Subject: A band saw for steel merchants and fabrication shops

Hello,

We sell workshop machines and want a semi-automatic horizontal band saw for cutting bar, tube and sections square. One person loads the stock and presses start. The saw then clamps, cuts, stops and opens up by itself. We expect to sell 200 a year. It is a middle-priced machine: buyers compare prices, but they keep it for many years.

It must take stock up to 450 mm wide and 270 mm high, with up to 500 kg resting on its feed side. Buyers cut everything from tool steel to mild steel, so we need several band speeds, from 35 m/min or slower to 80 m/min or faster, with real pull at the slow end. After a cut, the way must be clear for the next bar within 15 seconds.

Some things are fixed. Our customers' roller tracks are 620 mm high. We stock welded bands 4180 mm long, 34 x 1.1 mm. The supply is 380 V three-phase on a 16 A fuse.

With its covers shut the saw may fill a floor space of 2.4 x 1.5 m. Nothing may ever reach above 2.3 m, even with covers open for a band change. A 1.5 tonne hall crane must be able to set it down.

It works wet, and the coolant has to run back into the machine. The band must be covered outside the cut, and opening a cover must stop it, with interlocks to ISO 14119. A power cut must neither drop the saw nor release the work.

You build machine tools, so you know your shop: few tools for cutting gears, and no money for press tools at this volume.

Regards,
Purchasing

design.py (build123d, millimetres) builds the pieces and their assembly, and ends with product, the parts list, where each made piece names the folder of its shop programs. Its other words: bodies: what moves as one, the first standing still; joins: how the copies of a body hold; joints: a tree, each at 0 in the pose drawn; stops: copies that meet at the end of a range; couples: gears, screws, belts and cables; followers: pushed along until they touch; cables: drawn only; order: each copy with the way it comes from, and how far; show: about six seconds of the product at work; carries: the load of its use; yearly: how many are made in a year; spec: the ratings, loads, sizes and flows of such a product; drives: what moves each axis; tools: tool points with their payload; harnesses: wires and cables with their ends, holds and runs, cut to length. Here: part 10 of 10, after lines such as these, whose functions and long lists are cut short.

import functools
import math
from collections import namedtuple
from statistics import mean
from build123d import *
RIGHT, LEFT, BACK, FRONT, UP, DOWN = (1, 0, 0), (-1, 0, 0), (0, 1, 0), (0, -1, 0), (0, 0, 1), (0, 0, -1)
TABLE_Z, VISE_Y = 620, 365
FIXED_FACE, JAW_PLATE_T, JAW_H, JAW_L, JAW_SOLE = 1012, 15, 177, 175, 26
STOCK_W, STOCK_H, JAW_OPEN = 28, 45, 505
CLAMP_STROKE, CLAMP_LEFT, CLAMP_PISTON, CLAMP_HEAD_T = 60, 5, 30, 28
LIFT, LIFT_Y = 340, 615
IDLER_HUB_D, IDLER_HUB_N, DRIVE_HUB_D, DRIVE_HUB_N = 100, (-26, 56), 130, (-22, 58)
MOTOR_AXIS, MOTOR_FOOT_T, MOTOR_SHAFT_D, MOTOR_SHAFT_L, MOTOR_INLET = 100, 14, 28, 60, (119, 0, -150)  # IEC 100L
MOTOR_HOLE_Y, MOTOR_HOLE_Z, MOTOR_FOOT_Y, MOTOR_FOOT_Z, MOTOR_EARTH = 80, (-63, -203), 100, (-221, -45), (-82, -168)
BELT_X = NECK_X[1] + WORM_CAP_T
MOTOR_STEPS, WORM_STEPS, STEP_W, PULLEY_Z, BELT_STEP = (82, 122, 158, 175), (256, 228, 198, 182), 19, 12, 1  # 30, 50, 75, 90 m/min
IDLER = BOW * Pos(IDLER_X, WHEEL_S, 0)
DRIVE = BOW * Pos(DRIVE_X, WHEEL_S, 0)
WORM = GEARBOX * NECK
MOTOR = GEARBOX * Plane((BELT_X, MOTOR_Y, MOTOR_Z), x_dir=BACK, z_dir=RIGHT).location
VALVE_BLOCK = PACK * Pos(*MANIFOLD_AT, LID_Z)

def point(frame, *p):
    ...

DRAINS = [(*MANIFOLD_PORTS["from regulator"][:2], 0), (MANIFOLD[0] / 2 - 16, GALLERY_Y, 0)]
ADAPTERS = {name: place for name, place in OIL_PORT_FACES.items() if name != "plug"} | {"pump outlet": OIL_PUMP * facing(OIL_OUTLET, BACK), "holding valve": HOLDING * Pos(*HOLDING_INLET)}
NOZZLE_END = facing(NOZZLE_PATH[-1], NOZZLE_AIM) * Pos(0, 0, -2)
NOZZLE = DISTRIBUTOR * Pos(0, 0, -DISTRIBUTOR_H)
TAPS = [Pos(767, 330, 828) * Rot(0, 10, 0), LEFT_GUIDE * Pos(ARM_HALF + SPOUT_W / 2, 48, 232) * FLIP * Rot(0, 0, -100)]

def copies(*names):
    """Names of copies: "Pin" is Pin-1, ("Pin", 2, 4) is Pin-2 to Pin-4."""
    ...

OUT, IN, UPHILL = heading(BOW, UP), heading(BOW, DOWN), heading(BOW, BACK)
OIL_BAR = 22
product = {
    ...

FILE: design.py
    "spec": {
        "size": [2165, 1175, 1545],  # over tension screw, motor and lamp
        "grams": 1150000,
        "volts": 380,
        "watts": 3900,
        "mates": [[*copies(name), *face] for name, *face in (
            ("Motor plate", "IEC 100L base", point(MOTOR, -MOTOR_AXIS, 0, sum(MOTOR_HOLE_Z) / 2), UPHILL), ("Motor pulley", "keyed hub 28"), ("Worm pulley", "keyed hub 28"), ("Drive wheel", "keyed hub 55"),
            ("Worm", "keyed shaft 28", point(WORM, 0, 0, BELT_X + PULLEY_Z), RIGHT), ("Output shaft", "keyed shaft 55", point(DRIVE, 0, 0, DRIVE_HUB_N[0]), OUT),
            ("Idler axle", "KM 7 thread"), ("Roller axle", "shaft seat 6204"), ("Feed roller", "housing seat 6204"), ("Eccentric pin", "shaft seat 6200"),
            ("Manifold", "NG6 subplate"), ("Lift cylinder foot", "G1/4 port"), ("Filler neck", "G1 port"), ("Control panel", "22 hole"))],
        "work": [{"drive": "bow", "by": "fluid", "out": "bow", "travel": LIFT, "newtons": 4700, "rated": 11000},
                 {"drive": "clamp", "by": "fluid", "out": "clamp", "travel": CLAMP_STROKE, "newtons": 7500, "rated": 8250},
                 {"drive": "handwheel", "by": "hand", "out": "jaw", "travel": JAW_OPEN, "newtons": 200}],
        "loads": [{"in": "Lift cylinder barrel-1", "bar": OIL_BAR}, {"in": "Clamp cylinder barrel-1", "bar": OIL_BAR},
                  {"on": "Jaw plate-1", "newtons": 8250, "way": RIGHT, "at": [FIXED_FACE, VISE_Y, TABLE_Z + 150]},
                  {"on": "Idler axle-1", "newtons": 14000, "way": RIGHT, "at": point(IDLER, 0, 0, 0)},  # both runs of the band at 190 N/mm2
                  {"joint": "drive wheel", "newton_metres": 600}],
        "flows": [{"of": "coolant emulsion", "bar": 0.5, "in": point(TAPS[0], 0, 0, -26), "out": point(NOZZLE * NOZZLE_END, 0, 0, 30), "bore": 4},
                  {"of": "oil", "bar": OIL_BAR, "in": point(ADAPTERS["from regulator"], 0, 0, 20), "out": point(VALVE_BLOCK, *DRAINS[0][:2], 2), "bore": 5}],
    },
}
